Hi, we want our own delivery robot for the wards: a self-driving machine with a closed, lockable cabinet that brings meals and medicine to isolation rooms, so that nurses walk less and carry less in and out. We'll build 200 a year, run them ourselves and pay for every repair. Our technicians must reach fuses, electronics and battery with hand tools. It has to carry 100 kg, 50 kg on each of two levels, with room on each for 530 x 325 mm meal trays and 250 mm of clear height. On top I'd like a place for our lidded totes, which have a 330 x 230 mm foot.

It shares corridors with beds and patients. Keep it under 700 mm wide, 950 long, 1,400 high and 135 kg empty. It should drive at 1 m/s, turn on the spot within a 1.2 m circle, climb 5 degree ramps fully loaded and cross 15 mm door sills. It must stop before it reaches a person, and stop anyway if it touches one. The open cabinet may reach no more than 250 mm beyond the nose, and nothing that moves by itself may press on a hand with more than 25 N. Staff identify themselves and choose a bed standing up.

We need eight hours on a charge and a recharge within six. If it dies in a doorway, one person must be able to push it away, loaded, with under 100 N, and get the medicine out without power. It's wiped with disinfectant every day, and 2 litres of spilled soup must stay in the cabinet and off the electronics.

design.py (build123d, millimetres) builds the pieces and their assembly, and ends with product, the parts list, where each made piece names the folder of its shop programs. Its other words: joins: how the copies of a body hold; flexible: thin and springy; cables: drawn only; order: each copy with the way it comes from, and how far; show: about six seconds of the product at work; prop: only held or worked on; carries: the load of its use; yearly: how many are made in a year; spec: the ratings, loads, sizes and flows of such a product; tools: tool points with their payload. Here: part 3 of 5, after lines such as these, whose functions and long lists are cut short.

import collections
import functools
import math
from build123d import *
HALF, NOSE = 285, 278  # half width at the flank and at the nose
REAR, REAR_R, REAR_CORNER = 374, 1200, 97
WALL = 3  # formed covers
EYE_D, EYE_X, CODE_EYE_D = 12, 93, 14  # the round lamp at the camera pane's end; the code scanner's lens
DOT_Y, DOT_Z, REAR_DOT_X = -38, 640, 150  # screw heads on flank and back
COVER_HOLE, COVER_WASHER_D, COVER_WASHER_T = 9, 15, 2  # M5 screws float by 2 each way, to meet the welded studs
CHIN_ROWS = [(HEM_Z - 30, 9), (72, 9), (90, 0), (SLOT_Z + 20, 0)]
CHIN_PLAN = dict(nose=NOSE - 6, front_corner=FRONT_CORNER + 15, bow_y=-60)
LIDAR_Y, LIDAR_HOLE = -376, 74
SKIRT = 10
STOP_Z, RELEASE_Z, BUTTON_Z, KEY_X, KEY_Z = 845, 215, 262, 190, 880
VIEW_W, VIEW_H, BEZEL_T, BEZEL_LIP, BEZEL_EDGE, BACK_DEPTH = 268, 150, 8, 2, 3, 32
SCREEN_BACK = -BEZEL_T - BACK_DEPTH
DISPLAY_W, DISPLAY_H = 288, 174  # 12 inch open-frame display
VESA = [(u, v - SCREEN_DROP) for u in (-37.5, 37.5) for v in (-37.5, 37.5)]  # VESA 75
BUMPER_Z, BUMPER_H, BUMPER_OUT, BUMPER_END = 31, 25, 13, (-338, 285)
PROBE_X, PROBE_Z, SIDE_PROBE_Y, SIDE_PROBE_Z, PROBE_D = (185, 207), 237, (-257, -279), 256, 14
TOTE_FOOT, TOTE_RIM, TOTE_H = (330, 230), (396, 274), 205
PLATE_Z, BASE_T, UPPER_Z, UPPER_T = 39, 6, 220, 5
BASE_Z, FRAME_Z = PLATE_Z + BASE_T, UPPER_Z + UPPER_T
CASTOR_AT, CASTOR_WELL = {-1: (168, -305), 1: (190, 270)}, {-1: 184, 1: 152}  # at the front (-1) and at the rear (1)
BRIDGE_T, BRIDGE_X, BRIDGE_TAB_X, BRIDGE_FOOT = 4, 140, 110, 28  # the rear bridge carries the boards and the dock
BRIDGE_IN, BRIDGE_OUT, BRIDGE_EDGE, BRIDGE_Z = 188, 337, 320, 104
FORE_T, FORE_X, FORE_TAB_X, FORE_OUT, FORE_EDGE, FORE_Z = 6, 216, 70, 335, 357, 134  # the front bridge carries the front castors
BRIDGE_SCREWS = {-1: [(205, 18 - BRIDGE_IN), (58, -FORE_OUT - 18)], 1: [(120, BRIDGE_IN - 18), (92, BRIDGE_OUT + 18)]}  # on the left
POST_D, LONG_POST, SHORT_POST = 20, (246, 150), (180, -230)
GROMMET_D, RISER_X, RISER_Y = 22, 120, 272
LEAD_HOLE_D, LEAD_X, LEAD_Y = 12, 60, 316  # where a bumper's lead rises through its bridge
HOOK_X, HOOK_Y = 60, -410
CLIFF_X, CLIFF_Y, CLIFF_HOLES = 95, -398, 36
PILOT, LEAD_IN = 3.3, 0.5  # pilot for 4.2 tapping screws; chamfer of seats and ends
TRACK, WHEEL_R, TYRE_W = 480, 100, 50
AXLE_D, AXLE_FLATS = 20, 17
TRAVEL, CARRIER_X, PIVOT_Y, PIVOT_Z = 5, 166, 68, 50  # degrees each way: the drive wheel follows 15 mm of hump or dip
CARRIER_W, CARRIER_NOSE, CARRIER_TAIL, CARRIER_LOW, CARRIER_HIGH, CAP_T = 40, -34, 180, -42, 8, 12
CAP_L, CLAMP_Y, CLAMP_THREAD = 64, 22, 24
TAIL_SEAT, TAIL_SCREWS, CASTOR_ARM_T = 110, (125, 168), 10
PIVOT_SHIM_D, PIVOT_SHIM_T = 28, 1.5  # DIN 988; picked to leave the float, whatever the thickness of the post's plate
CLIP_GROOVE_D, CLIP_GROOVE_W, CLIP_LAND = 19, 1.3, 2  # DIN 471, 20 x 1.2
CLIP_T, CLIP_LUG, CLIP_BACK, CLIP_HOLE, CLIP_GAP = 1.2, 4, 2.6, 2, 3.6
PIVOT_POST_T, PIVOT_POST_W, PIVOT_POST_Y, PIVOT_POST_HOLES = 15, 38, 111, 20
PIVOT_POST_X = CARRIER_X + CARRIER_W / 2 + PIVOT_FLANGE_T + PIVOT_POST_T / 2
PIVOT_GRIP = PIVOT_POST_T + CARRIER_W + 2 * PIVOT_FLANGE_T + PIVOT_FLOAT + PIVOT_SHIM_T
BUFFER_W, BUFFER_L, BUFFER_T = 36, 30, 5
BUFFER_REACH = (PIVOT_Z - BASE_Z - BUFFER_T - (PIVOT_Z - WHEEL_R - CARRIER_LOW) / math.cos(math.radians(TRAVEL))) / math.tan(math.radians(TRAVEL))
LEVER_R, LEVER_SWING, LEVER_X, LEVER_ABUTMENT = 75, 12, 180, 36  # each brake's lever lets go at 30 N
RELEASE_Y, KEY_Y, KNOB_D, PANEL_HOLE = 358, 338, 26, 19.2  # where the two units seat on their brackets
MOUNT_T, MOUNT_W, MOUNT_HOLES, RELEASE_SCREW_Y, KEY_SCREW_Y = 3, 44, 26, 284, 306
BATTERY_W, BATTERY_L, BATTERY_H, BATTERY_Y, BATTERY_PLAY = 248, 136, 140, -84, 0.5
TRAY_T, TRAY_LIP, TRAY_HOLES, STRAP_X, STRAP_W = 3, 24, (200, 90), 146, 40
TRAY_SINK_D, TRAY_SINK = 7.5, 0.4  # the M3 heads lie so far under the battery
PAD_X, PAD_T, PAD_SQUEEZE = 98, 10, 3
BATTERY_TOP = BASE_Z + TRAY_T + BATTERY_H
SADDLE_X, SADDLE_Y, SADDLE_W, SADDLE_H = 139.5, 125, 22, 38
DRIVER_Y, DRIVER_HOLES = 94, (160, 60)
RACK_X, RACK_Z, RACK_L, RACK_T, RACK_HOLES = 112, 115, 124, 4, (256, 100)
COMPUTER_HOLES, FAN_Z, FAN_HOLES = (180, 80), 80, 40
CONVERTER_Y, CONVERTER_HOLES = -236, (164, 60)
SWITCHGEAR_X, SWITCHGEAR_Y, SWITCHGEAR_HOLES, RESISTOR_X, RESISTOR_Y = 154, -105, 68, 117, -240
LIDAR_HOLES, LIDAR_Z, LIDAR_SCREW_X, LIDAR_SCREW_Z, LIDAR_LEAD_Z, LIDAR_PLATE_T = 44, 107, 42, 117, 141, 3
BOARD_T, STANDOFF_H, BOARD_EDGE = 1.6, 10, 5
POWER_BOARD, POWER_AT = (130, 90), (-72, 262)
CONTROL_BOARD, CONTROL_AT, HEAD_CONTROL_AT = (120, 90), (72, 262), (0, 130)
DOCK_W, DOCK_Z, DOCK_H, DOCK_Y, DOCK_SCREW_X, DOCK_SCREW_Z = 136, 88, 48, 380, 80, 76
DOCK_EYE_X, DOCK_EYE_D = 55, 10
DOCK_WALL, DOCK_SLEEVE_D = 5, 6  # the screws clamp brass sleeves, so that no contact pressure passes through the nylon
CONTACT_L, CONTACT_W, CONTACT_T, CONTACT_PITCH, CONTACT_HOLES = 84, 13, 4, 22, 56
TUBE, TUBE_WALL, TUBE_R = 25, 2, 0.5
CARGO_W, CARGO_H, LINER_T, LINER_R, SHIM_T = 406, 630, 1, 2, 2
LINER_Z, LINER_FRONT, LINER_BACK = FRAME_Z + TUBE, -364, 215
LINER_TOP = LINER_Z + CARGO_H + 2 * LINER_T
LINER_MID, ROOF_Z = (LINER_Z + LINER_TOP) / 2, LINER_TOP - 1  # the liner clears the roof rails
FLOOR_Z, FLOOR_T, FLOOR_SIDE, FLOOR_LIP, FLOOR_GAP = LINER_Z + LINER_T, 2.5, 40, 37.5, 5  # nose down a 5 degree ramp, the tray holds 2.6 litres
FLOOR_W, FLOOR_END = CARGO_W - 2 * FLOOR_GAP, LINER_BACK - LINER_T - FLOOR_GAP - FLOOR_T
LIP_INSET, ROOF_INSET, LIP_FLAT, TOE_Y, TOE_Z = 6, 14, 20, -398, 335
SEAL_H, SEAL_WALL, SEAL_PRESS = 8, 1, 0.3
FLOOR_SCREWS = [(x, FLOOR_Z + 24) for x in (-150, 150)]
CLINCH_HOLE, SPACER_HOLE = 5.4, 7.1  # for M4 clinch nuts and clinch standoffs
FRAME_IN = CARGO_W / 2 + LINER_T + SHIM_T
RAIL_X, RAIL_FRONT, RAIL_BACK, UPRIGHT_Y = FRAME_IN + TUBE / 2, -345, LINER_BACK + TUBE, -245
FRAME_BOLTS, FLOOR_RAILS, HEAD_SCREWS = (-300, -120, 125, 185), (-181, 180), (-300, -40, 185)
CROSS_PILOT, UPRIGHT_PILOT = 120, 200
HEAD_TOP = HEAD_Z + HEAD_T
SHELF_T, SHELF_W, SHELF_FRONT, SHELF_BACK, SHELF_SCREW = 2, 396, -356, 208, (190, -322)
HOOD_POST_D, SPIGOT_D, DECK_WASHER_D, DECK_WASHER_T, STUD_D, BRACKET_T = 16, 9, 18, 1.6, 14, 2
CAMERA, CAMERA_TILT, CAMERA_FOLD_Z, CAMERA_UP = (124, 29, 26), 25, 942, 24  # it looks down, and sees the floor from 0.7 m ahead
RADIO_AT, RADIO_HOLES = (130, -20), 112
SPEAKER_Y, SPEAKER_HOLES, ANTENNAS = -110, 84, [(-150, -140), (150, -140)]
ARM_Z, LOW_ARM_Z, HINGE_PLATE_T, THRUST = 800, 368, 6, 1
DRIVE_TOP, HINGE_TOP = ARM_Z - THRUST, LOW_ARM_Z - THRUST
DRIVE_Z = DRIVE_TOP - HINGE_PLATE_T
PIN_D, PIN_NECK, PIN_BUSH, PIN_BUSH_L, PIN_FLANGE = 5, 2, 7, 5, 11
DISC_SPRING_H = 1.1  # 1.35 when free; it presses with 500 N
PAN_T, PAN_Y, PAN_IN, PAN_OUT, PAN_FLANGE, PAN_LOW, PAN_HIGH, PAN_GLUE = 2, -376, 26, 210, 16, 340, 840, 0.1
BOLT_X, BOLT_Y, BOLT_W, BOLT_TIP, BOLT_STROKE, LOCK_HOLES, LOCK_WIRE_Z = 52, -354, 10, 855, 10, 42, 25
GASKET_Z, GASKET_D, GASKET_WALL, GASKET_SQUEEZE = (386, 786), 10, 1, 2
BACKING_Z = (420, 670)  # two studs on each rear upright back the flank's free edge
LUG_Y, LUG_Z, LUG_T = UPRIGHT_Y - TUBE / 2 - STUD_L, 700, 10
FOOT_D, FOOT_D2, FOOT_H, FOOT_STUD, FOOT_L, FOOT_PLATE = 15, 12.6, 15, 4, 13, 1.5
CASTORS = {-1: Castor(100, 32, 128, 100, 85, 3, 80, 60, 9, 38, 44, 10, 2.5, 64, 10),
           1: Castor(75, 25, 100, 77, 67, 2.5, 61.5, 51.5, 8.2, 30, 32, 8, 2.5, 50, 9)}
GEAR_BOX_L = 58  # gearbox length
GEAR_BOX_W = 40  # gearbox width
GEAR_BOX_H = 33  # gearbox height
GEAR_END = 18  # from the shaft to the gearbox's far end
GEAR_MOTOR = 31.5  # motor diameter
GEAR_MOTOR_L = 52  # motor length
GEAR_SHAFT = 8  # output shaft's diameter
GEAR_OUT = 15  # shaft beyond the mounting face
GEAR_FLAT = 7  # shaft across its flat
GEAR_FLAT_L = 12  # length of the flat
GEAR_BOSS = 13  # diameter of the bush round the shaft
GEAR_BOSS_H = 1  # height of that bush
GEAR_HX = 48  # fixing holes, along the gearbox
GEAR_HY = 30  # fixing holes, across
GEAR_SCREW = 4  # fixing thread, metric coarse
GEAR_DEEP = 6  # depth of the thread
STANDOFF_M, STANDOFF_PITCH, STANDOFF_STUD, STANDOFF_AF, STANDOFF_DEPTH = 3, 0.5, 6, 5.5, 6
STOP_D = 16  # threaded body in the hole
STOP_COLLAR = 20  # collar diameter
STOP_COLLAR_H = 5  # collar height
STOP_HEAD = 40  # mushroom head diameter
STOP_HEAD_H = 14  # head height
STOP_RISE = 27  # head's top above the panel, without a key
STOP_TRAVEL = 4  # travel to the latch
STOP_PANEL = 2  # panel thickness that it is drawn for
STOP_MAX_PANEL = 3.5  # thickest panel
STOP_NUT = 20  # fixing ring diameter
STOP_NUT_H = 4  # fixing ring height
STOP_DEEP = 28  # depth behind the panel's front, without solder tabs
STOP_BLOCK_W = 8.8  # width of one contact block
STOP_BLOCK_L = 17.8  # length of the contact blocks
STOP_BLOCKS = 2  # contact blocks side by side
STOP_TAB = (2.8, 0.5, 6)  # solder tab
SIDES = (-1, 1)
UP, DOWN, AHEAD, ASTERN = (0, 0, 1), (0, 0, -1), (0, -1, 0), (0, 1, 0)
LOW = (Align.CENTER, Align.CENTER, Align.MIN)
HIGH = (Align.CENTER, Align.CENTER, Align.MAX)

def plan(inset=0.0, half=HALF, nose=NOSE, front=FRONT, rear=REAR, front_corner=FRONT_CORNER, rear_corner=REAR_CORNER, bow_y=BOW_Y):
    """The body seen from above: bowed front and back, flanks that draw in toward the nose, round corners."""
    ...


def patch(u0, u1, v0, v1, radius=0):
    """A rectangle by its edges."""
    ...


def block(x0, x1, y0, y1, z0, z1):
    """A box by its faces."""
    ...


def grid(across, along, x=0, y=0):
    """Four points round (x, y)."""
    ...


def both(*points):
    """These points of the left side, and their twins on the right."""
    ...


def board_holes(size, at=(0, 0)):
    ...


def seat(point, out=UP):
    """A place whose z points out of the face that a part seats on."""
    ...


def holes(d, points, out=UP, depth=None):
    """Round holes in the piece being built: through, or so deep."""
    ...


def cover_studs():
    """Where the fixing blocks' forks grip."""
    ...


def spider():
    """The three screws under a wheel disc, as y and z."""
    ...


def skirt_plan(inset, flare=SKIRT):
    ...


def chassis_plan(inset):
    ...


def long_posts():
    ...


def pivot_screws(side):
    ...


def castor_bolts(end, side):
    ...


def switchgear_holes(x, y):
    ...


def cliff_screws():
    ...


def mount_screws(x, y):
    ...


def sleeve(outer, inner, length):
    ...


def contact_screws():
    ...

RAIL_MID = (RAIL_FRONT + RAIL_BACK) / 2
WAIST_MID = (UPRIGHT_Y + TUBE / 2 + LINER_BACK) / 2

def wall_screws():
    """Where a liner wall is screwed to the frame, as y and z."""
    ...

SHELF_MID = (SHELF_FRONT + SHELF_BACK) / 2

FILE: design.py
# ======== Units from the catalogue

def make_castor_plate(c):
    with BuildPart() as plate:
        with Locations((0, 0, -c.plate_t / 2)):
            Box(c.plate_l, c.plate_w, c.plate_t)
        fillet(plate.edges().filter_by(Axis.Z), 2.5 * c.plate_t)
        with GridLocations(c.holes_l, c.holes_w, 2, 2):
            Hole(c.hole / 2)
        with Locations((0, 0, -c.plate_t)):  # upper ball race
            Cone(0.36 * c.race, 0.46 * c.race, 0.45 * c.race_h, rotation=(180, 0, 0), align=LOW)
        floor = c.plate_t + c.race_h + c.t
        with Locations((0, 0, -floor / 2 - 0.2)):  # king pin, riveted under the fork
            Cylinder(c.axle / 2 + 1, floor + 0.4)
        with Locations((0, 0, -floor - 0.2)):
            Cone(0.8 * c.axle + 1, 0.6 * c.axle, 0.3 * c.axle, rotation=(180, 0, 0), align=LOW)
        Cylinder(0.8 * c.axle, c.plate_t, mode=Mode.SUBTRACT)  # the pin's head lies sunk in the plate
    return plate.part


def make_castor_fork(c):
    top, axle = -c.plate_t - c.race_h, c.d / 2 - c.h
    with BuildPart() as fork:
        with BuildSketch(Plane.YZ):  # bent sheet: a crown and two legs
            with Locations((0, top - c.h)):
                RectangleRounded(c.hub + 2 * c.t, 2 * c.h, 2.5 * c.t)
                RectangleRounded(c.hub, 2 * c.h - 2 * c.t, 1.5 * c.t, mode=Mode.SUBTRACT)
        extrude(amount=2 * c.d, both=True)
        with BuildSketch(Plane.XZ):  # outline from the side
            with Locations((-c.trail, axle)):
                Circle(1.3 * c.axle)
            with Locations((0, top - c.race_h / 2)):
                Rectangle(c.race, c.race_h)
            make_hull()
        extrude(amount=c.d, both=True, mode=Mode.INTERSECT)
        with Locations((0, 0, top)):  # lower ball race
            Cone(c.race / 2, 0.46 * c.race, 0.5 * c.race_h, align=LOW)
        with Locations((0, 0, top)):
            Cylinder(c.axle / 2 + 1.1, 3 * c.race_h, mode=Mode.SUBTRACT)
        with Locations(Location((-c.trail, 0, axle), (90, 0, 0))):
            Cylinder(c.axle / 2, c.hub + 2 * c.t + 1.6 * c.axle)
        for side in (-1, 1):  # bolt head and nut
            with BuildSketch(Plane((-c.trail, side * (c.hub / 2 + c.t), axle), (1, 0, 0), (0, side, 0))):
                RegularPolygon(0.8 * c.axle, 6, major_radius=False)
            extrude(amount=0.65 * c.axle)
    return fork.part


def make_castor_wheel(c):
    with BuildPart() as wheel:
        with Locations(Location((-c.trail, 0, c.d / 2 - c.h), (90, 0, 0))):
            Cylinder(c.d / 2, c.w)
        fillet(wheel.edges().filter_by(GeomType.CIRCLE), 0.16 * c.w)
        for side in (-1, 1):
            with Locations(Location((-c.trail, side * c.w / 2, c.d / 2 - c.h), (90, 0, 0))):
                Cylinder(0.38 * c.d, 0.06 * c.w, mode=Mode.SUBTRACT)  # the rim lies in from the tread
                Cylinder(0.33 * c.d, 0.6 * c.w, mode=Mode.SUBTRACT)
        with Locations(Location((-c.trail, 0, c.d / 2 - c.h), (90, 0, 0))):
            Cylinder(0.9 * c.axle + 2, c.hub - 0.4)
            Cylinder(c.axle / 2 + 0.1, 2 * c.hub, mode=Mode.SUBTRACT)
    return wheel.part


def make_gear_gearbox():
    mid = GEAR_END - GEAR_BOX_L / 2
    with BuildPart() as gearbox:
        with Locations((mid, 0, -GEAR_BOX_H / 2)):
            Box(GEAR_BOX_L, GEAR_BOX_W, GEAR_BOX_H)
        fillet(gearbox.edges().filter_by(Axis.Z), 3)
        with BuildSketch(Plane.XY.offset(-2)):
            with Locations((mid, 0)):
                RectangleRounded(GEAR_BOX_L, GEAR_BOX_W, 3)
                RectangleRounded(GEAR_BOX_L - 0.8, GEAR_BOX_W - 0.8, 2.6, mode=Mode.SUBTRACT)
        extrude(amount=-0.4, mode=Mode.SUBTRACT)  # the joint under the cover plate
        with Locations((0, 0, GEAR_BOSS_H / 2)):
            Cylinder(GEAR_BOSS / 2, GEAR_BOSS_H)
        with Locations((0, 0, -GEAR_BOX_H / 2)):
            Cylinder(GEAR_SHAFT / 2 + 0.05, 2 * GEAR_BOX_H, mode=Mode.SUBTRACT)
        with Locations(*[(mid + x * GEAR_HX / 2, y * GEAR_HY / 2, -GEAR_DEEP / 2) for x in (-1, 1) for y in (-1, 1)]):
            Cylinder(GEAR_SCREW / 2, GEAR_DEEP, mode=Mode.SUBTRACT)
    return gearbox.part


def make_gear_motor():
    back = GEAR_END - GEAR_BOX_L - GEAR_MOTOR_L
    with BuildPart() as motor:
        with Locations(Location((back + GEAR_MOTOR_L / 2, 0, -GEAR_BOX_H / 2), (0, 90, 0))):
            Cylinder(GEAR_MOTOR / 2, GEAR_MOTOR_L)
        fillet(motor.faces().sort_by(Axis.X)[0].edges(), 1.5)
        with Locations(Location((back - 1.2, 0, -GEAR_BOX_H / 2), (0, 90, 0))):
            Cylinder(GEAR_MOTOR * 0.2, 2.4)  # the rear bearing
    return motor.part


def make_gear_tags():
    back = GEAR_END - GEAR_BOX_L - GEAR_MOTOR_L
    with BuildPart() as tags:
        with Locations((back - 4, GEAR_MOTOR * 0.33, -GEAR_BOX_H / 2), (back - 4, -GEAR_MOTOR * 0.33, -GEAR_BOX_H / 2)):
            Box(8, 0.5, 2.8)
            Cylinder(0.6, 3, rotation=(90, 0, 0), mode=Mode.SUBTRACT)
    return tags.part


def make_gear_shaft():
    with BuildPart() as shaft:
        with Locations((0, 0, (GEAR_OUT - GEAR_BOX_H) / 2)):
            Cylinder(GEAR_SHAFT / 2 - 0.01, GEAR_OUT + GEAR_BOX_H)
        chamfer(shaft.edges().filter_by(GeomType.CIRCLE), 0.4)
        with Locations((GEAR_FLAT, 0, GEAR_OUT - GEAR_FLAT_L / 2)):
            Box(GEAR_SHAFT, GEAR_SHAFT, GEAR_FLAT_L, mode=Mode.SUBTRACT)
    return shaft.part


def make_standoff():
    with BuildPart() as standoff:
        Cylinder(0.59 * STANDOFF_AF, STANDOFF_H, align=LOW)
        chamfer(standoff.edges().filter_by(GeomType.CIRCLE), 0.08 * STANDOFF_AF)  # turned ends, which cut the hexagon's corners
        with BuildSketch():
            RegularPolygon(STANDOFF_AF / 2, 6, major_radius=False, rotation=30)
        extrude(amount=STANDOFF_H, mode=Mode.INTERSECT)
        with Locations((0, 0, STANDOFF_H)):
            Cylinder(STANDOFF_M / 2, STANDOFF_DEPTH, align=HIGH, mode=Mode.SUBTRACT)  # female thread
        Cylinder(STANDOFF_M / 2 - 0.65 * STANDOFF_PITCH, 1.5 * STANDOFF_PITCH, align=HIGH)  # undercut
        with Locations((0, 0, -1.5 * STANDOFF_PITCH)):
            Cylinder(STANDOFF_M / 2, STANDOFF_STUD - 1.5 * STANDOFF_PITCH, align=HIGH)  # stud
        chamfer(standoff.edges().group_by(Axis.Z)[0], 0.6 * STANDOFF_PITCH)
    return standoff.part


def make_foot_stud():
    with BuildPart() as stud:
        Cylinder(FOOT_STUD / 2, FOOT_L, align=LOW)
        chamfer(stud.edges().group_by(Axis.Z)[-1], FOOT_STUD * 0.1)
        Cylinder(FOOT_D / 2 - 1, FOOT_PLATE, align=HIGH)
    return stud.part


def make_foot_rubber():
    with BuildPart() as foot:
        Cone(FOOT_D2 / 2, FOOT_D / 2, FOOT_H, align=HIGH)
        fillet(foot.edges().group_by(Axis.Z)[0], 0.06 * FOOT_D)
        Cylinder(FOOT_D / 2 - 1, FOOT_PLATE, align=HIGH, mode=Mode.SUBTRACT)  # rubber reaches round the plate's edge
    return foot.part


def make_stop_body():
    with BuildPart() as body:
        Cylinder(STOP_COLLAR / 2, STOP_COLLAR_H, align=LOW)
        fillet(body.edges().group_by(Axis.Z)[-1], 1.2)
        Cylinder(STOP_D / 2, STOP_MAX_PANEL + STOP_NUT_H + 2, rotation=(180, 0, 0), align=LOW)
        with Locations((0, 0, STOP_COLLAR_H)):
            Cylinder(0.41 * STOP_D + 0.15, 2 * STOP_TRAVEL + 2, mode=Mode.SUBTRACT)  # the head's stem slides here
    return body.part


def make_stop_head():
    with BuildPart() as head:
        with Locations((0, 0, STOP_RISE - STOP_HEAD_H / 2)):
            Cylinder(STOP_HEAD / 2, STOP_HEAD_H)
        fillet(head.edges().group_by(Axis.Z)[-1], 0.5 * STOP_HEAD_H)
        fillet(head.edges().group_by(Axis.Z)[0], 1.5)
        with Locations((0, 0, STOP_COLLAR_H - 0.8)):
            Cylinder(0.41 * STOP_D, STOP_RISE - STOP_COLLAR_H - 2, align=LOW)
        with BuildSketch(Plane.XY.offset(STOP_RISE)):  # arrows that show the way to turn
            for a in (0, 120, 240):
                SlotArc(CenterArc((0, 0), 0.19 * STOP_HEAD, a, 60), 0.035 * STOP_HEAD)
                with Locations(Location((0.19 * STOP_HEAD * math.cos(math.radians(a)), 0.19 * STOP_HEAD * math.sin(math.radians(a)), 0), (0, 0, a + 30))):
                    RegularPolygon(0.07 * STOP_HEAD, 3)
        extrude(amount=-0.7, mode=Mode.SUBTRACT)
    return head.part


def make_stop_nut():
    with BuildPart() as nut:
        with Locations((0, 0, -STOP_PANEL - STOP_NUT_H / 2)):
            Cylinder(STOP_NUT / 2, STOP_NUT_H)
            with PolarLocations(STOP_NUT / 2, 12):
                Cylinder(0.05 * STOP_NUT, STOP_NUT_H, mode=Mode.SUBTRACT)
            Cylinder(STOP_D / 2, STOP_NUT_H, mode=Mode.SUBTRACT)
    return nut.part


def make_stop_contacts():
    top = -STOP_MAX_PANEL - STOP_NUT_H - 2
    with BuildPart() as contacts:
        with Locations((0, 0, top - 3)):
            Box(STOP_COLLAR, STOP_COLLAR, 6)  # coupling on the body's end
        fillet(contacts.edges().filter_by(Axis.Z), 2)
        with Locations((0, 0, (top - 6 - STOP_DEEP) / 2)):
            with GridLocations(STOP_BLOCK_W, 0, STOP_BLOCKS, 1):
                Box(STOP_BLOCK_W - 0.3, STOP_BLOCK_L, STOP_DEEP + top - 6)
        with GridLocations(STOP_BLOCK_W, STOP_BLOCK_L - 6, STOP_BLOCKS, 2):
            with Locations((0, 0, -STOP_DEEP)):
                Box(*STOP_TAB, align=HIGH)
    return contacts.part


# ======== Hub motor, 200 mm, 48 V: the axle runs along z, which points outward

def turned(*profile):
    """A round part from its section, as radius and height."""
    with BuildPart() as part:
        with BuildSketch(Plane.XZ):
            Polygon(*profile, align=None)
        revolve(axis=Axis.Z)
    return part.part


AXLE_SHOULDER = CARRIER_X + CARRIER_W / 2 - TRACK / 2
HUB_BEARINGS = (-24, 8)
LEVER_RING, LEVER_T, LEVER_LINE = AXLE_SHOULDER + 4, 3, LEVER_X - TRACK / 2  # along the axle: the release lever, and its cable


def make_hub_axle():
    with BuildPart() as axle:
        add(turned((4.5, AXLE_SHOULDER - CARRIER_W), (9, AXLE_SHOULDER - CARRIER_W), (AXLE_D / 2 - 0.03, AXLE_SHOULDER - CARRIER_W + 1), (AXLE_D / 2 - 0.03, AXLE_SHOULDER),
                   (AXLE_D / 2, AXLE_SHOULDER), (AXLE_D / 2, -12), (13, -12), (13, 8), (AXLE_D / 2, 8), (AXLE_D / 2, 20), (0, 20), (0, 0), (4.5, 0)))
        for s in SIDES:
            add(block(s * AXLE_FLATS / 2, s * AXLE_D, -AXLE_D, AXLE_D, AXLE_SHOULDER - CARRIER_W, AXLE_SHOULDER), mode=Mode.SUBTRACT)
    return axle.part


def make_hub_stator():
    with BuildPart() as stator:
        add(turned((13, -4), (44, -4), (44, -13), (69, -13), (69, 13), (44, 13), (44, 4), (13, 4)))
        with PolarLocations(61, 27):
            Box(18, 5, 26, mode=Mode.SUBTRACT)
    return stator.part


def make_hub_windings():
    return turned((46, 13), (66, 13), (66, 16), (64, 18), (48, 18), (46, 16))


def make_hub_magnets():
    return turned((69.8, -13), (74, -13), (74, 13), (69.8, 13))


def make_hub_shell():
    with BuildPart() as shell:
        add(turned((0, 21), (21, 21), (21, 8), (27, 8), (27, 20), (74, 20), (74, -20), (27, -20), (27, -12), (21, -12), (21, -24), (15, -24), (15, -31), (24, -31),
                   (24, -25), (80, -25), (80, 25), (0, 25)))
        with Locations((0, 0, 25)):
            with PolarLocations(68, 8):
                Cylinder(3.5, 2, align=LOW)  # heads of the cover's screws
    return shell.part


def make_hub_tyre():
    with BuildPart() as tyre:
        Cylinder(WHEEL_R, TYRE_W)
        fillet(tyre.edges().filter_by(GeomType.CIRCLE), 8)
        Hole(80)
    return tyre.part


def make_hub_inner_ring():
    return sleeve(27, AXLE_D, 12)


def make_hub_outer_ring():
    return sleeve(42, 27.1, 12)


def make_hub_seal():
    return turned((AXLE_D / 2 - 0.6, -30), (11, -30), (12, -26), (14, -26), (14, -30), (15, -30), (15, -25), (11, -25))


def make_hub_brake_disc():
    return turned((24, -31), (48, -31), (48, -28), (24, -28))


def make_hub_brake():
    """Its release lever stands between two abutments, so that a cable may pull it from either side."""
    low, high = LEVER_RING - 0.1, LEVER_RING + LEVER_T + 0.1
    with BuildPart() as brake:
        add(turned((AXLE_D / 2, AXLE_SHOULDER), (52, AXLE_SHOULDER), (54, AXLE_SHOULDER + 2), (54, low), (50, low), (50, high), (54, high), (54, -25.6), (30, -25.6), (30, -27.8), (50, -27.8),
                   (50, -31.2), (AXLE_D / 2, -31.2)))
        for s in SIDES:
            near, far = s * (LEVER_ABUTMENT - 4), s * (LEVER_ABUTMENT + 4)
            add(block(-30, -LEVER_R - 6, near, far, AXLE_SHOULDER, AXLE_SHOULDER + LEVER_T))
            add(block(6 - LEVER_R, -LEVER_R - 6, near, far, LEVER_LINE - 6, AXLE_SHOULDER))
        holes(5, [(-LEVER_R, LEVER_ABUTMENT + 4, LEVER_LINE)], ASTERN)
    return brake.part


def make_hub_release_lever():
    """Turns a ball ramp that lifts the brake's armature; the brake's springs turn it back."""
    with BuildPart() as lever:
        with BuildSketch(Plane.XY.offset(LEVER_RING)):
            Circle(54)
            with Locations((-LEVER_R / 2, 0)):
                SlotCenterToCenter(LEVER_R, 12)
            Circle(50.05, mode=Mode.SUBTRACT)
        extrude(amount=LEVER_T)
        with Locations((-LEVER_R, 0, LEVER_RING)):
            Cylinder(4, LEVER_RING - LEVER_LINE + 4, align=HIGH)  # takes the cable's nipple
    return lever.part


def make_hub_encoder():
    return turned((28, -12), (38, -12), (38, -4), (28, -4))


def make_hub_encoder_ring():
    return turned((29, -20), (37, -20), (37, -13), (29, -13))


# ======== Other bought units, each on z = 0

def housed(size, foot, screws, sockets=(), fins=0):
    """A unit in a box, with a 3 mm foot for M4 screws; each socket is the box of a plug's housing."""
    with BuildPart() as unit:
        Box(*size, align=LOW)
        fillet(unit.edges().filter_by(Axis.Z), 3)
        Box(*foot, 3, align=LOW)
        holes(4.5, [(x, y, 3) for x, y in screws], UP, 3)
        if fins:
            with Locations((0, 0, size[2])):
                with GridLocations((size[0] - 16) / fins, 0, fins, 1):
                    Box(5, size[1], 12, mode=Mode.SUBTRACT)
        for socket in sockets:
            add(block(*socket))
    return unit.part


def make_battery():
    with BuildPart() as pack:
        Box(BATTERY_W, BATTERY_L, BATTERY_H, align=LOW)
        fillet(pack.edges(), 4)
        add(block(-110, -80, 30, 55, BATTERY_H - 1, BATTERY_H + 10))  # socket
    return pack.part


def make_motor_driver():
    return housed((146, 96, 33), (172, 96), grid(*DRIVER_HOLES), [(-66, -14, -56, -47, 8, 24), (14, 66, -56, -47, 8, 24), (-60, -20, 47, 56, 8, 24), (10, 60, 47, 56, 8, 24)], 12)


def make_computer():
    return housed((166, 120, 52), (194, 120), grid(*COMPUTER_HOLES), [(x, x + 18, 59, 66, 12, 28) for x in (-72, -46, -20, 6, 32, 54)], 16)


def make_converter():
    return housed((150, 92, 36), (176, 92), grid(*CONVERTER_HOLES), [(-60, 60, 45, 54, 6, 20)], 12)


def make_safety_relay():
    return housed((44, 54, 72), (44, 80), switchgear_holes(0, 0), [(-19, 19, j * 12, j * 24, 71, 80) for j in SIDES])


def make_contactor():
    with BuildPart() as contactor:
        Cylinder(22, 52, align=LOW)
        Box(24, 80, 3, align=LOW)
        holes(4.5, [(0, j * SWITCHGEAR_HOLES / 2, 3) for j in SIDES])
        with Locations((-11, 6, 52), (11, 6, 52)):
            Cylinder(5, 9, align=LOW)
    return contactor.part


def make_resistor():
    return housed((22, 52, 16), (22, 80), switchgear_holes(0, 0))


def make_cliff_sensor():
    return housed((24, 16, 20), (CLIFF_HOLES + 10, 16), both((CLIFF_HOLES / 2, 0)))


def make_fan():
    with BuildPart() as fan:
        Box(50, 50, 15, align=LOW)
        fillet(fan.edges().filter_by(Axis.Z), 4)
        Hole(23)
        Cylinder(11, 13, align=LOW)
        with PolarLocations(16.5, 7):
            Box(14, 9, 1.2, rotation=(35, 0, 0), align=LOW, mode=Mode.ADD)
        split(bisect_by=Plane.XY)
        holes(3.4, [(x, y, 15) for x, y in grid(FAN_HOLES, FAN_HOLES)])
    return fan.part


def make_scanner():
    with BuildPart() as scanner:
        Box(62, 62, 46, align=LOW)
        fillet(scanner.edges().filter_by(Axis.Z), 6)
        holes(4, [(x, y, 0) for x, y in grid(LIDAR_HOLES, LIDAR_HOLES)], DOWN, 8)
    return scanner.part


def make_scanner_hood():
    return turned((0, 46), (25, 46), (31, 94), (29, 98), (0, 98))


def sensor(size, screw_x):
    """A sensor that is screwed to the bracket from behind and looks along z."""
    with BuildPart() as module:
        Box(*size, align=LOW)
        fillet(module.edges().filter_by(Axis.Z), 5)
        holes(3, [(s * screw_x, 0, 0) for s in SIDES], DOWN, 7)
        holes(12, [(x, 0, size[2]) for x in ((-40, 0, 40) if size[0] > 100 else (0,))], UP, 1.5)
    return module.part


def make_depth_camera():
    return sensor(CAMERA, 30)


def make_card_reader():
    return sensor((52, 34, 16), 13)


def make_code_scanner():
    return sensor((40, 34, 16), 13)

def make_display():
    with BuildPart() as display:
        with Locations((0, 0, -BEZEL_LIP)):
            Box(DISPLAY_W, DISPLAY_H, 13, align=HIGH)
        fillet(display.edges().filter_by(Axis.Z), 4)
        add(block(-100, 100, -70, 56, SCREEN_BACK + WALL, -10))
        holes(4, [(u, v, SCREEN_BACK + WALL) for u, v in VESA], DOWN, 8)
    return display.part


def make_speaker():
    with BuildPart() as speaker:
        add(housed((70, 70, 40), (96, 24), [(s * SPEAKER_HOLES / 2, 0) for s in SIDES]))
        with Locations((0, 0, 40)):
            Cone(10, 30, 8, align=HIGH, mode=Mode.SUBTRACT)
    return speaker.part


def make_radio_hub():
    return housed((100, 64, 28), (124, 40), [(j * RADIO_HOLES / 2, 0) for j in SIDES], [(-44, 44, -36, -31, 8, 20), (-20, 20, 31, 36, 8, 20)])


def make_antenna():
    return turned((0, -6), (2, -6), (2, 0), (7, 0), (7, 12), (5, 14), (4, 80), (0, 82))


def make_lock():
    with BuildPart() as lock:
        add(housed((28, 24, 54), (54, 24), [(j * LOCK_HOLES / 2, 0) for j in SIDES]))
        Box(BOLT_W + 0.2, BOLT_W + 0.2, 2 * (20 + BOLT_STROKE), mode=Mode.SUBTRACT)
        with Locations(seat((0, 12, LOCK_WIRE_Z), ASTERN)):
            Cylinder(4, 8, align=LOW)  # ferrule of the release wire, which lifts the bolt by a bell crank inside
    return lock.part


def make_lock_bolt():
    tip, half = BOLT_TIP - HEAD_TOP, BOLT_W / 2
    with BuildPart() as bolt:
        with BuildSketch(Plane.YZ):  # bevelled toward the door
            Polygon((half, tip), (half, 20), (-half, 20), (-half, tip + 8), (half - 2, tip), align=None)
        extrude(amount=half, both=True)
    return bolt.part


def make_end_switch():
    return turned((0, 0), (0, -26), (2.5, -26), (2.5, 0))


def make_probe():
    return turned((0, -18), (PROBE_D / 2, -18), (PROBE_D / 2, 0.05), (9, 0.05), (9, 1), (8, 1.6), (6.5, 1.6), (6.5, 0.8), (0, 0.8))


def panel_unit(hollow):
    """A 19 mm panel button or socket."""
    return turned((0, -32), (9.5, -32), (9.5, 0), (11, 0), (10.5, 2), (8, 2), (8, 2 - hollow), (0, 2 - hollow))


def make_release_body():
    """Guides the knob, holds both cables' sheaths, and has a contact that opens as the knob is pulled."""
    return turned((4.8, -44), (9.5, -44), (9.5, 0), (11, 0), (11, 2), (5.55, 2), (5.55, -36), (4.8, -36))


def make_release_knob():
    with BuildPart() as knob:
        add(turned((0, -36), (5.5, -36), (5.5, 16), (KNOB_D / 2, 21), (KNOB_D / 2, 27), (0, 27)))
        fillet(knob.edges().group_by(Axis.Z)[-1].filter_by(GeomType.CIRCLE), 2)
    return knob.part


def make_key_barrel():
    """Its housing holds the drum that winds both release wires in."""
    with BuildPart() as barrel:
        Box(30, 30, 20, align=HIGH)
        fillet(barrel.edges().filter_by(Axis.Z), 4)
        Cylinder(9.5, 15, align=LOW)
        holes(12.1, [(0, 0, 15)], UP, 30)
    return barrel.part


def make_key_plug():
    with BuildPart() as core:
        Cylinder(6, 30)
        with Locations((0, 0, 15)):
            Box(2, 8, 20, align=HIGH, mode=Mode.SUBTRACT)  # keyway
    return core.part


def button(d, length, head_d, head_h):
    """A small round part that seats by its head on z = 0."""
    return turned((0, -length), (d / 2, -length), (d / 2, 0), (head_d / 2, 0), (head_d / 2 - head_h / 2, head_h), (0, head_h))


def make_status_lamp():
    with BuildPart() as lamp:
        Cylinder(EYE_D / 2, 12, align=HIGH)
    return lamp.part


def make_panel_nut():
    with BuildPart() as nut:
        with BuildSketch():
            RegularPolygon(11, 6, major_radius=False)
            Circle(9.5, mode=Mode.SUBTRACT)
        extrude(amount=3)
    return nut.part


def make_lamp():
    with BuildPart() as lamp:
        Box(40, 12, 5, align=LOW)
    return lamp.part


def make_door_gasket():
    """An edge trim whose hollow bulb is drawn as the door's pan flattens it, by 20%; its origin is the edge of the liner's wall."""
    foot = PAN_Y - LINER_FRONT + GASKET_D - GASKET_SQUEEZE
    height = GASKET_D - GASKET_SQUEEZE + 0.4
    width = height + math.pi * (GASKET_D - height) / 2
    with BuildPart() as gasket:
        with BuildSketch():
            add(patch(-3, 3, foot - 2, 9))
            with Locations((0, foot - height / 2)):
                SlotOverall(width, height)
                SlotOverall(width - 2 * GASKET_WALL, height - 2 * GASKET_WALL, mode=Mode.SUBTRACT)
            add(patch(-LINER_T / 2, LINER_T / 2, 0, 9), mode=Mode.SUBTRACT)
        extrude(amount=GASKET_Z[1] - GASKET_Z[0])
    return gasket.part


def make_tray_seal():
    """A hollow strip round the tray's sides and back, drawn as the liner flattens it."""
    rim = lambda out: patch(-FLOOR_W / 2 - out, FLOOR_W / 2 + out, TOE_Y, FLOOR_END + FLOOR_T + out)
    top, width = FLOOR_Z + FLOOR_SIDE, FLOOR_GAP + SEAL_PRESS
    with BuildPart() as seal:
        extrude(Pos(0, 0, top) * (rim(width) - rim(0)), -SEAL_H)
        extrude(Pos(0, 0, top - SEAL_WALL) * (rim(width - SEAL_WALL) - rim(SEAL_WALL)), 2 * SEAL_WALL - SEAL_H, mode=Mode.SUBTRACT)
    return seal.part


def make_foam_pad():
    """As the strap squeezes it, by 30%; it is stuck on at z = 0."""
    with BuildPart() as pad:
        Box(STRAP_W, STRAP_W, PAD_T - PAD_SQUEEZE + 0.3, align=HIGH)
    return pad.part


def make_wire_saddle():
    """Cables run through it along y; they are laid in through its slit."""
    with BuildPart() as saddle:
        with BuildSketch(Plane.XZ):
            add(patch(-SADDLE_W / 2 - 1.5, SADDLE_W / 2 + 1.5, 0, SADDLE_H + 3.5))
            add(patch(-SADDLE_W / 2, SADDLE_W / 2, 2, SADDLE_H + 2, 1), mode=Mode.SUBTRACT)
            add(patch(-0.5, 0.5, SADDLE_H, SADDLE_H + 4), mode=Mode.SUBTRACT)
        extrude(amount=4, both=True)
        Box(SADDLE_W + 3, 22, 2, align=LOW)
    return saddle.part


def grommet(hole):
    r = hole / 2
    return turned((r - 2, -6), (r, -6), (r, 0), (r + 2, 0), (r + 2, 1.5), (r - 2, 1.5))


def bumper(end):
    """A contact edge that clips over the rim of the base plate."""
    inner = plan(CHIN_ROWS[0][1] - 0.5, **CHIN_PLAN) if end < 0 else skirt_plan(-0.5)
    outer = plan(-BUMPER_OUT + 4 * (end > 0), nose=NOSE + 2, rear=REAR + SKIRT + 3, front_corner=45, rear_corner=REAR_CORNER + SKIRT)
    with BuildPart() as edge:
        extrude(Pos(0, 0, BUMPER_Z) * outer, BUMPER_H)
        fillet(edge.edges().filter_by(Axis.Z, reverse=True), 10)
        extrude(inner, 100, mode=Mode.SUBTRACT)
        extrude(Pos(0, 0, PLATE_Z) * chassis_plan(0.8), BASE_T, mode=Mode.SUBTRACT)
        add(block(-400, 400, BUMPER_END[end > 0], end * 500, 0, 100), mode=Mode.INTERSECT)
    return edge.part


def make_tote():
    """The lidded box that rides on the deck."""
    with BuildPart() as tote:
        for wall, mode in ((0, Mode.ADD), (2.5, Mode.SUBTRACT)):
            rows = [(wall, TOTE_FOOT), (TOTE_H - 12 * (wall > 0), TOTE_RIM)]
            loft([Pos(0, 0, z) * patch(wall - w / 2, w / 2 - wall, wall - l / 2, l / 2 - wall, 24 - wall) for z, (w, l) in rows], mode=mode)
        extrude(Pos(0, 0, TOTE_H - 12) * patch(-TOTE_RIM[0] / 2 - 5, TOTE_RIM[0] / 2 + 5, -TOTE_RIM[1] / 2 - 5, TOTE_RIM[1] / 2 + 5, 29), 12)
    return tote.part


# ======== Standard parts

def screw(d, length, head, key):
    """Head on z = 0, shank down; head is its section above the shank."""
    with BuildPart() as part:
        add(turned((0, -length), (0.38 * d, -length), (d / 2, 0.12 * d - length), *head))
        if key:
            with BuildSketch(Plane.XY.offset(head[-1][1])):
                RegularPolygon(key / 2, 6, major_radius=False)
            extrude(amount=-0.35 * d, mode=Mode.SUBTRACT)
    return part.part


KEY = {3: 2.5, 4: 3, 5: 4, 6: 5, 8: 6}


@functools.cache
def cap_screw(d, length):
    r = {3: 5.5, 4: 7, 5: 8.5, 6: 10, 8: 13}[d] / 2
    return screw(d, length, [(d / 2, 0), (r, 0), (r, 0.9 * d), (0.9 * r, d), (0, d)], KEY[d])


@functools.cache
def button_screw(d, length):
    r, k = {3: 5.7, 4: 7.6, 5: 9.5, 6: 10.5, 8: 14}[d] / 2, 0.55 * d
    return screw(d, length, [(d / 2, 0), (r, 0), (r, 0.15 * k), (0.9 * r, 0.4 * k), (0.7 * r, 0.75 * k), (0.42 * r, k), (0, k)], 0.62 * d)


@functools.cache
def sunk_screw(d, length):
    return screw(d, length, [(d / 2, -0.62 * d), (1.12 * d, 0), (0, 0)], 0.62 * d)


@functools.cache
def shoulder_screw(length):
    """Its shoulder stands on z = 0; the M4 thread lies below."""
    return screw(4, 8, [(2, -PIN_NECK), (1.5, -PIN_NECK), (1.5, 0), (PIN_D / 2 - 0.02, 0), (PIN_D / 2 - 0.02, length), (4.5, length), (4.5, length + 4), (0, length + 4)], 2.5)


@functools.cache
def tapping_screw(length):
    with BuildPart() as part:
        add(turned((0, -length), (0.4, -length), (2.1, 3.4 - length), (2.1, 0), (4, 0), (4, 2), (2.6, 3.5), (0, 3.5)))
        with Locations((0, 0, 3.5)):
            Box(4, 0.9, 3.6, mode=Mode.SUBTRACT)
            Box(0.9, 4, 3.6, mode=Mode.SUBTRACT)
    return part.part


def make_set_screw():
    return screw(4, 6, [(2, 0), (0, 0)], 2)


@functools.cache
def nut(d, flats, height):
    with BuildPart() as part:
        with BuildSketch():
            RegularPolygon(flats / 2, 6, major_radius=False)
            Circle(d / 2, mode=Mode.SUBTRACT)
        extrude(amount=height)
    return part.part


@functools.cache
def lock_nut(d, flats, body, height):
    with BuildPart() as part:
        add(nut(d, flats, body))
        add(turned((d / 2, body), (0.47 * flats, body), (0.4 * flats, height), (d / 2, height)))  # the collar with its nylon ring
    return part.part


def flange_nut(d, flats, height, flange_d, edge):
    with BuildPart() as part:
        add(nut(d, flats, height))
        add(turned((d / 2, 0), (flange_d / 2, 0), (flange_d / 2, edge), (d / 2, 2.5 * edge)))
    return part.part


def make_clinch_nut():
    return turned((2, -0.9), (CLINCH_HOLE / 2, -0.9), (CLINCH_HOLE / 2, 0), (3.95, 0), (3.95, 2), (2, 2))


def flanged_bush(bore, outer, length, flange, flange_t):
    """Its flange seats on z = 0, and its body lies below."""
    with BuildPart() as bush:
        with Locations((0, 0, flange_t - length)):
            Cylinder(outer / 2, length, align=LOW)
        chamfer(bush.edges().filter_by(GeomType.CIRCLE).sort_by(Axis.Z)[0], LEAD_IN, LEAD_IN * math.tan(math.radians(30)), reference=bush.faces().filter_by(GeomType.CYLINDER)[0])
        Cylinder(flange / 2, flange_t, align=LOW)
        Cylinder(bore / 2, 3 * length, mode=Mode.SUBTRACT)
        rims = bush.edges().filter_by(GeomType.CIRCLE).group_by(Axis.Z)[-1].sort_by(SortBy.RADIUS)
        chamfer(rims[0], 0.3 * flange_t)
        fillet(rims[-1], 0.2 * flange_t)
    return bush.part


def make_circlip():
    inner, across = CLIP_GROOVE_D / 2, (CLIP_GAP + CLIP_LUG) / 2
    with BuildPart() as ring:
        with BuildSketch() as flat:
            with Locations((0, 0.2 * CLIP_BACK)):
                Circle(inner + 0.8 * CLIP_BACK)  # off centre: the ring thins toward its lugs
            with Locations(*both((across, -0.6 * inner))):
                Rectangle(CLIP_LUG, inner + CLIP_LUG, align=(Align.CENTER, Align.MAX))
            Circle(inner + CLIP_LUG, mode=Mode.INTERSECT)
            Circle(inner, mode=Mode.SUBTRACT)
            Rectangle(CLIP_GAP, inner + 2 * CLIP_LUG, align=(Align.CENTER, Align.MAX), mode=Mode.SUBTRACT)
            fillet(flat.vertices(), 0.15 * CLIP_BACK)
            with Locations(*both((across, -math.sqrt((inner + CLIP_LUG - CLIP_HOLE) ** 2 - across ** 2)))):
                Circle(CLIP_HOLE / 2, mode=Mode.SUBTRACT)  # for the pliers
        extrude(amount=CLIP_T)
    return ring.part


def make_disc_spring():
    return turned((10, 0), (10, 0.8), (5.1, DISC_SPRING_H), (5.1, DISC_SPRING_H - 0.8))


# ======== Where the copies stand: each piece has its places, and each place the name of the job it does there

PLACES = {}
SIDE = {1: "left", -1: "right"}
END = {-1: "front", 1: "rear"}


def put(piece, job, *places):
    PLACES.setdefault(piece, []).extend((job, place) for place in places or [Location()])


def put_on(piece, job, points, z, out=UP):
    put(piece, job, *[seat((x, y, z), out) for x, y in points])


def copies(piece, shape):
    return [place * shape for _, place in PLACES[piece]]


def named(piece, *jobs):
    """The names of a piece's copies: all of them, or those of these jobs."""
    return [f"{piece}-{k}" for k, (job, _) in enumerate(PLACES[piece], 1) if not jobs or job in jobs]


def doing(*jobs):
    return [name for piece in PLACES for name in named(piece, *jobs)]


def one(piece, *jobs):
    return named(piece, *jobs)[0]


HUB_FIXED = ["Hub axle", "Hub stator", "Hub windings", "Hub brake", "Hub encoder"]
HUB_TURNING = ["Hub shell", "Hub magnets", "Hub tyre", "Hub seal", "Hub brake disc", "Hub encoder ring"]
CASTOR = {-1: ["Front castor plate", "Front castor fork", "Front castor wheel"], 1: ["Castor plate", "Castor fork", "Castor wheel"]}
GEAR_MOTOR_PARTS = ["Door gearbox", "Door motor", "Door motor tags"]
CLUTCH_STACK = ["Pressure washer", "Clutch spring", "Lock nut M10"]
STOP_PARTS = ["Stop button body", "Stop button head", "Stop button contacts"]
RELEASE_PARTS, KEY_PARTS = ["Release body", "Release knob"], ["Key barrel", "Key plug"]


def place_castor(e, s, top, bolt):
    (x, y), castor, job = CASTOR_AT[e], CASTORS[e], f"{END[e]} {SIDE[s]} castor"
    for part in CASTOR[e]:
        put(part, job, Location((s * x, y, castor.h), (0, 0, -90)))
    put_on(bolt, f"{job} bolts", castor_bolts(e, s), top)
    put_on("Lock nut M8", f"{job} nuts", castor_bolts(e, s), castor.h - castor.plate_t, DOWN)


def place_chassis():
    put("Base plate", "base", Pos(0, 0, PLATE_Z))
    put("Upper plate", "upper", Pos(0, 0, UPPER_Z))
    put_on("Cover stud", "cover studs", cover_studs(), BASE_Z)
    put_on("Long post", "long posts", long_posts(), BASE_Z)
    put_on("Button screw M8x20", "long post screws", long_posts(), PLATE_Z, DOWN)
    put_on("Short post", "short posts", both(SHORT_POST), FORE_Z)
    put_on("Button screw M8x20", "short post screws", both(SHORT_POST), FORE_Z - FORE_T, DOWN)
    put_on("Button screw M8x20", "upper post screws", long_posts() + both(SHORT_POST), FRAME_Z)
    put_on("Cap screw M6x16", "upper pivot screws", both(*pivot_screws(1)), FRAME_Z)
    put_on("Cap screw M5x6", "hook screws", both((HOOK_X, HOOK_Y)), FRAME_Z)
    put_on("Grommet", "upper grommets", [(s * x, RISER_Y) for s in SIDES for x in (RISER_X, RISER_X + 60)], FRAME_Z)
    put_on("Wire saddle", "lane saddles", grid(2 * SADDLE_X, 2 * SADDLE_Y), UPPER_Z, DOWN)
    for (e, end), top, t in zip(END.items(), (FORE_Z, BRIDGE_Z), (FORE_T, BRIDGE_T)):
        put(f"{end.title()} bridge", end)
        put(f"{end.title()} bumper", end)
        put_on("Small grommet", f"{end} grommet", [(LEAD_X, e * LEAD_Y)], top)
        put_on("Cap screw M6x12", f"{end} bridge screws", both(*BRIDGE_SCREWS[e]), BASE_Z + t)
    for s in SIDE:
        place_castor(-1, s, FORE_Z, "Button screw M8x20")
    place_unit("Release bracket", (0, 0), 0, mount_screws(0, RELEASE_SCREW_Y), FRAME_Z + MOUNT_T, "Button screw M5x8")
    for part in RELEASE_PARTS:
        put(part, "release", seat((0, RELEASE_Y, RELEASE_Z), ASTERN))
    put("Panel nut", "release nut", seat((0, RELEASE_Y - MOUNT_T, RELEASE_Z), AHEAD))


def place_wheel(s, side):
    x, arm_top = s * CARRIER_X, CASTORS[1].h + CASTOR_ARM_T
    hub = Location((s * TRACK / 2, 0, WHEEL_R), (0, s * 90, 180 * (s < 0)))
    pin = seat((s * (PIVOT_POST_X + PIVOT_POST_T / 2), PIVOT_Y, PIVOT_Z), (-s, 0, 0))
    for part in HUB_FIXED:
        put(part, f"{side} stator", hub)
    for part in HUB_TURNING:
        put(part, f"{side} rotor", hub)
    put("Hub release lever", f"{side} lever", hub)
    put("Hub inner ring", f"{side} stator", *[hub * Pos(0, 0, z) for z in HUB_BEARINGS])
    put("Hub outer ring", f"{side} rotor", *[hub * Pos(0, 0, z) for z in HUB_BEARINGS])
    put("Carrier", f"{side} carrier", Pos(x, 0, WHEEL_R))
    put("Pivot bush", f"{side} pivot bushes", *[seat((x + j * CARRIER_W / 2, PIVOT_Y, PIVOT_Z), (j, 0, 0)) for j in SIDES])
    put("Axle cap", f"{side} cap", Pos(x, 0, WHEEL_R + AXLE_FLATS / 2))
    put_on("Cap screw M8x30", f"{side} cap screws", [(x, j * CLAMP_Y) for j in SIDES], WHEEL_R + AXLE_FLATS / 2 + CAP_T)
    put("Castor arm", f"{side} castor arm", Pos(0, 0, arm_top - CASTOR_ARM_T / 2) * Rot(0, 180 * (s < 0), 0))
    put_on("Cap screw M8x30", f"{side} tail screws", [(x, y) for y in TAIL_SCREWS], arm_top)
    place_castor(1, s, arm_top, "Button screw M8x25")
    put("Pivot post", f"{side} pivot post", Pos(s * PIVOT_POST_X, 0, 0))
    put("Pivot pin", f"{side} pivot pin", pin)
    put("Pivot shim", f"{side} pivot shim", pin * Pos(0, 0, PIVOT_GRIP - PIVOT_SHIM_T))
    put("Circlip", f"{side} circlip", pin * Pos(0, 0, PIVOT_GRIP))
    put_on("Cap screw M6x16", f"{side} pivot screws", pivot_screws(s), PLATE_Z, DOWN)
    put_on("Droop buffer", f"{side} buffers", [(x, PIVOT_Y + j * (BUFFER_REACH - BUFFER_L / 2)) for j in SIDES], BASE_Z)


def place_board(piece, job, size, at, z):
    put_on("Standoff", f"{job} standoffs", board_holes(size, at), z)
    put(piece, job, Pos(*at, z + STANDOFF_H))
    put_on("Button screw M3x6", f"{job} screws", board_holes(size, at), z + STANDOFF_H + BOARD_T)


def place_unit(piece, at, z, screws, foot=3, screw="Button screw M4x8"):
    put(piece, piece, Pos(*at, z))
    put_on(screw, f"{piece} screws", screws, z + foot)


def place_electrics():
    put("Battery tray", "battery", Pos(0, BATTERY_Y, BASE_Z))
    put("Battery", "battery", Pos(0, BATTERY_Y, BASE_Z + TRAY_T))
    put_on("Sunk screw M3x8", "tray screws", grid(*TRAY_HOLES, 0, BATTERY_Y), BASE_Z + TRAY_T - TRAY_SINK)
    put("Battery strap", "battery", Pos(0, BATTERY_Y, 0))
    put_on("Foam pad", "battery", [(s * PAD_X, BATTERY_Y) for s in SIDES], BATTERY_TOP + PAD_T - PAD_SQUEEZE)
    put_on("Button screw M5x8", "strap screws", [(s * STRAP_X, BATTERY_Y) for s in SIDES], FRAME_Z + TRAY_T)
    place_unit("Motor driver", (0, DRIVER_Y), BASE_Z, grid(*DRIVER_HOLES, 0, DRIVER_Y))
    place_unit("Board rack", (0, DRIVER_Y), BASE_Z, grid(*RACK_HOLES, 0, DRIVER_Y), RACK_T, "Button screw M4x10")
    place_unit("Computer", (0, DRIVER_Y), RACK_Z, grid(*COMPUTER_HOLES, 0, DRIVER_Y))
    place_unit("Converter", (0, CONVERTER_Y), FORE_Z, grid(*CONVERTER_HOLES, 0, CONVERTER_Y))
    for s, switch, resistor in ((1, "Contactor", "Precharge resistor"), (-1, "Safety relay", "Braking resistor")):
        place_unit(switch, (s * SWITCHGEAR_X, SWITCHGEAR_Y), BASE_Z, switchgear_holes(s * SWITCHGEAR_X, SWITCHGEAR_Y))
        place_unit(resistor, (s * RESISTOR_X, RESISTOR_Y), FORE_Z, switchgear_holes(s * RESISTOR_X, RESISTOR_Y))
    put_on("Cliff sensor", "cliff sensors", both((CLIFF_X, CLIFF_Y)), BASE_Z)
    put_on("Button screw M4x8", "cliff screws", cliff_screws(), BASE_Z + 3)
    put("Scanner plate", "scanner plate")
    put("Button screw M4x8", "scanner plate screws", *[seat((s * LIDAR_SCREW_X, -FORE_OUT - FORE_T / 2 - LIDAR_PLATE_T, LIDAR_SCREW_Z), AHEAD) for s in SIDES])
    put("Fan", "fan", seat((RACK_X, DRIVER_Y, FAN_Z), (1, 0, 0)))
    put("Cap screw M3x20", "fan screws", *[seat((RACK_X + 15, DRIVER_Y + j * FAN_HOLES / 2, FAN_Z + j * FAN_HOLES / 2), (1, 0, 0)) for j in SIDES])
    for part in ("Scanner", "Scanner hood"):
        put(part, "scanner", Pos(0, LIDAR_Y, LIDAR_Z))
    put_on("Button screw M4x8", "scanner screws", grid(LIDAR_HOLES, LIDAR_HOLES, 0, LIDAR_Y), LIDAR_Z - LIDAR_PLATE_T, DOWN)
    place_board("Power board", "power board", POWER_BOARD, POWER_AT, BRIDGE_Z)
    place_board("Control board", "base board", CONTROL_BOARD, CONTROL_AT, BRIDGE_Z)
    put("Dock block", "dock")
    put("Dock receiver", "dock receivers", *[seat((s * DOCK_EYE_X, DOCK_Y, DOCK_Z), ASTERN) for s in SIDES])
    put("Charging contact", "contacts", *[seat((0, DOCK_Y, DOCK_Z + j * CONTACT_PITCH / 2), ASTERN) for j in SIDES])
    put("Sunk screw M4x16", "contact screws", *[seat((x, DOCK_Y + CONTACT_T, z), ASTERN) for x, z in contact_screws()])
    put("Spacer sleeve M4", "contact sleeves", *[seat((x, DOCK_Y, z), AHEAD) for x, z in contact_screws()])
    put("Lock nut M4", "contact nuts", *[seat((x, DOCK_Y - DOCK_WALL, z), AHEAD) for x, z in contact_screws()])
    put("Spacer sleeve M4", "dock sleeves", *[seat((s * DOCK_SCREW_X, BRIDGE_OUT + BRIDGE_T / 2, DOCK_SCREW_Z), ASTERN) for s in SIDES])
    put("Button screw M4x10", "dock screws", *[seat((s * DOCK_SCREW_X, BRIDGE_OUT + BRIDGE_T / 2 + DOCK_WALL, DOCK_SCREW_Z), ASTERN) for s in SIDES])


def screw_to_frame(job, seats):
    """Tapping screws on large washers."""
    put("Large washer M5", f"{job} washers", *seats)
    put("Tapping screw 4.2x13", f"{job} screws", *[place * Pos(0, 0, COVER_WASHER_T) for place in seats])


def place_cabinet():
    low, high, front, back = FRAME_Z + TUBE / 2, LINER_TOP + TUBE / 2, RAIL_FRONT + TUBE / 2, RAIL_BACK - TUBE / 2
    across = Rot(0, 0, 90)
    put("Cross rail", "floor rails", *[Pos(0, y, low) * across for y in (front, *FLOOR_RAILS, back)])
    put("Cross rail", "back rail", Pos(0, back, DOT_Z) * Rot(90, 0, 0) * across)
    put("Cross rail", "roof rails", *[Pos(0, y, high) * across for y in (front, back)])
    put("Rear stud", "rear studs", *[seat((s * REAR_DOT_X, RAIL_BACK, DOT_Z), ASTERN) for s in SIDES])
    put("Liner tub", "liner")
    put("Liner roof", "liner")
    put("Shelf", "shelf", Pos(0, 0, LINER_MID))
    put_on("Button screw M4x10", "shelf screws", [(s * SHELF_SCREW[0], SHELF_SCREW[1]) for s in SIDES], LINER_MID + SHELF_T)
    put_on("Lock nut M4", "shelf nuts", [(s * SHELF_SCREW[0], SHELF_SCREW[1]) for s in SIDES], LINER_MID - SHELF_T, DOWN)
    for piece in ("Floor tray", "Tray back", "Tray lip", "Tray seal"):
        put(piece, "floor")
    put("Clinch standoff M4x6", "floor nuts", *[seat((x, LINER_BACK, z), AHEAD) for x, z in FLOOR_SCREWS])
    put("Button screw M4x8", "floor screws", *[seat((x, FLOOR_END, z), AHEAD) for x, z in FLOOR_SCREWS])
    put("Wire saddle", "riser saddles", *[seat((s * RISER_X, RAIL_BACK, DOT_Z), ASTERN) for s in SIDES])
    screw_to_frame("back", [seat((s * CROSS_PILOT, LINER_BACK - LINER_T, DOT_Z), AHEAD) for s in SIDES])
    for s, side in SIDE.items():
        x, inward, flip = s * RAIL_X, Rot(0, -s * 90, 0), Rot(0, 180 * (s < 0), 0)
        standing = Rot(90, 0, 0) * inward
        put("Foot rail", side, Pos(x, RAIL_MID, low))
        put("Top rail", side, Pos(x, RAIL_MID, high))
        put("Waist rail", side, Pos(x, WAIST_MID, DOT_Z) * inward)
        put("Upright", side, *[Pos(x, y, LINER_MID) * standing for y in (UPRIGHT_Y, back)])
        put("Strut", side, Pos(x, 0, (LINER_Z + DOT_Z - TUBE / 2) / 2) * standing)
        put("Flank stud", side, *[seat((s * (RAIL_X + TUBE / 2), y, z), (s, 0, 0)) for y, z in [*spider(), (DOT_Y, DOT_Z)]])
        put("Flank stud", f"{side} backing studs", *[seat((s * (RAIL_X + TUBE / 2), back, z), (s, 0, 0)) for z in BACKING_Z])
        put("Flank stud", f"{side} lug stud", seat((x, UPRIGHT_Y - TUBE / 2, LUG_Z), AHEAD))
        put("Hinge post", side, Pos(x, front, (LINER_Z + HINGE_TOP) / 2) * standing)
        put("Hinge plate", side, Pos(0, 0, HINGE_TOP - HINGE_PLATE_T / 2) * flip)
        put("Drive plate", side, Pos(0, 0, DRIVE_Z + HINGE_PLATE_T / 2) * flip)
        put_on("Large washer M6", "rail washers", [(x, y) for y in FRAME_BOLTS], FRAME_Z + TUBE_WALL)
        put_on("Cap screw M6x18", "frame bolts", [(x, y) for y in FRAME_BOLTS], FRAME_Z + TUBE_WALL + DECK_WASHER_T)
        put_on("Large washer M6", "frame washers", [(x, y) for y in FRAME_BOLTS], UPPER_Z, DOWN)
        put_on("Flange nut M6", "frame nuts", [(x, y) for y in FRAME_BOLTS], UPPER_Z - DECK_WASHER_T, DOWN)
        put("Liner wall", side, Plane.YZ.offset(s * (CARGO_W + LINER_T) / 2 - LINER_T / 2).location)
        put("Shelf rail", side, Location((s * CARGO_W / 2, SHELF_MID, LINER_MID), (0, 0, 180 * (s < 0))))
        put("Liner shim", f"{side} shims", *[Plane((s * (FRAME_IN - SHIM_T / 2) - SHIM_T / 2, y, z), UP, (1, 0, 0)).location for y, z in wall_screws()])
        screw_to_frame(f"{side} wall", [seat((s * CARGO_W / 2, y, z), (-s, 0, 0)) for y, z in wall_screws()])
        put("Door gasket", side, Pos(s * (CARGO_W + LINER_T) / 2, LINER_FRONT, GASKET_Z[0]))
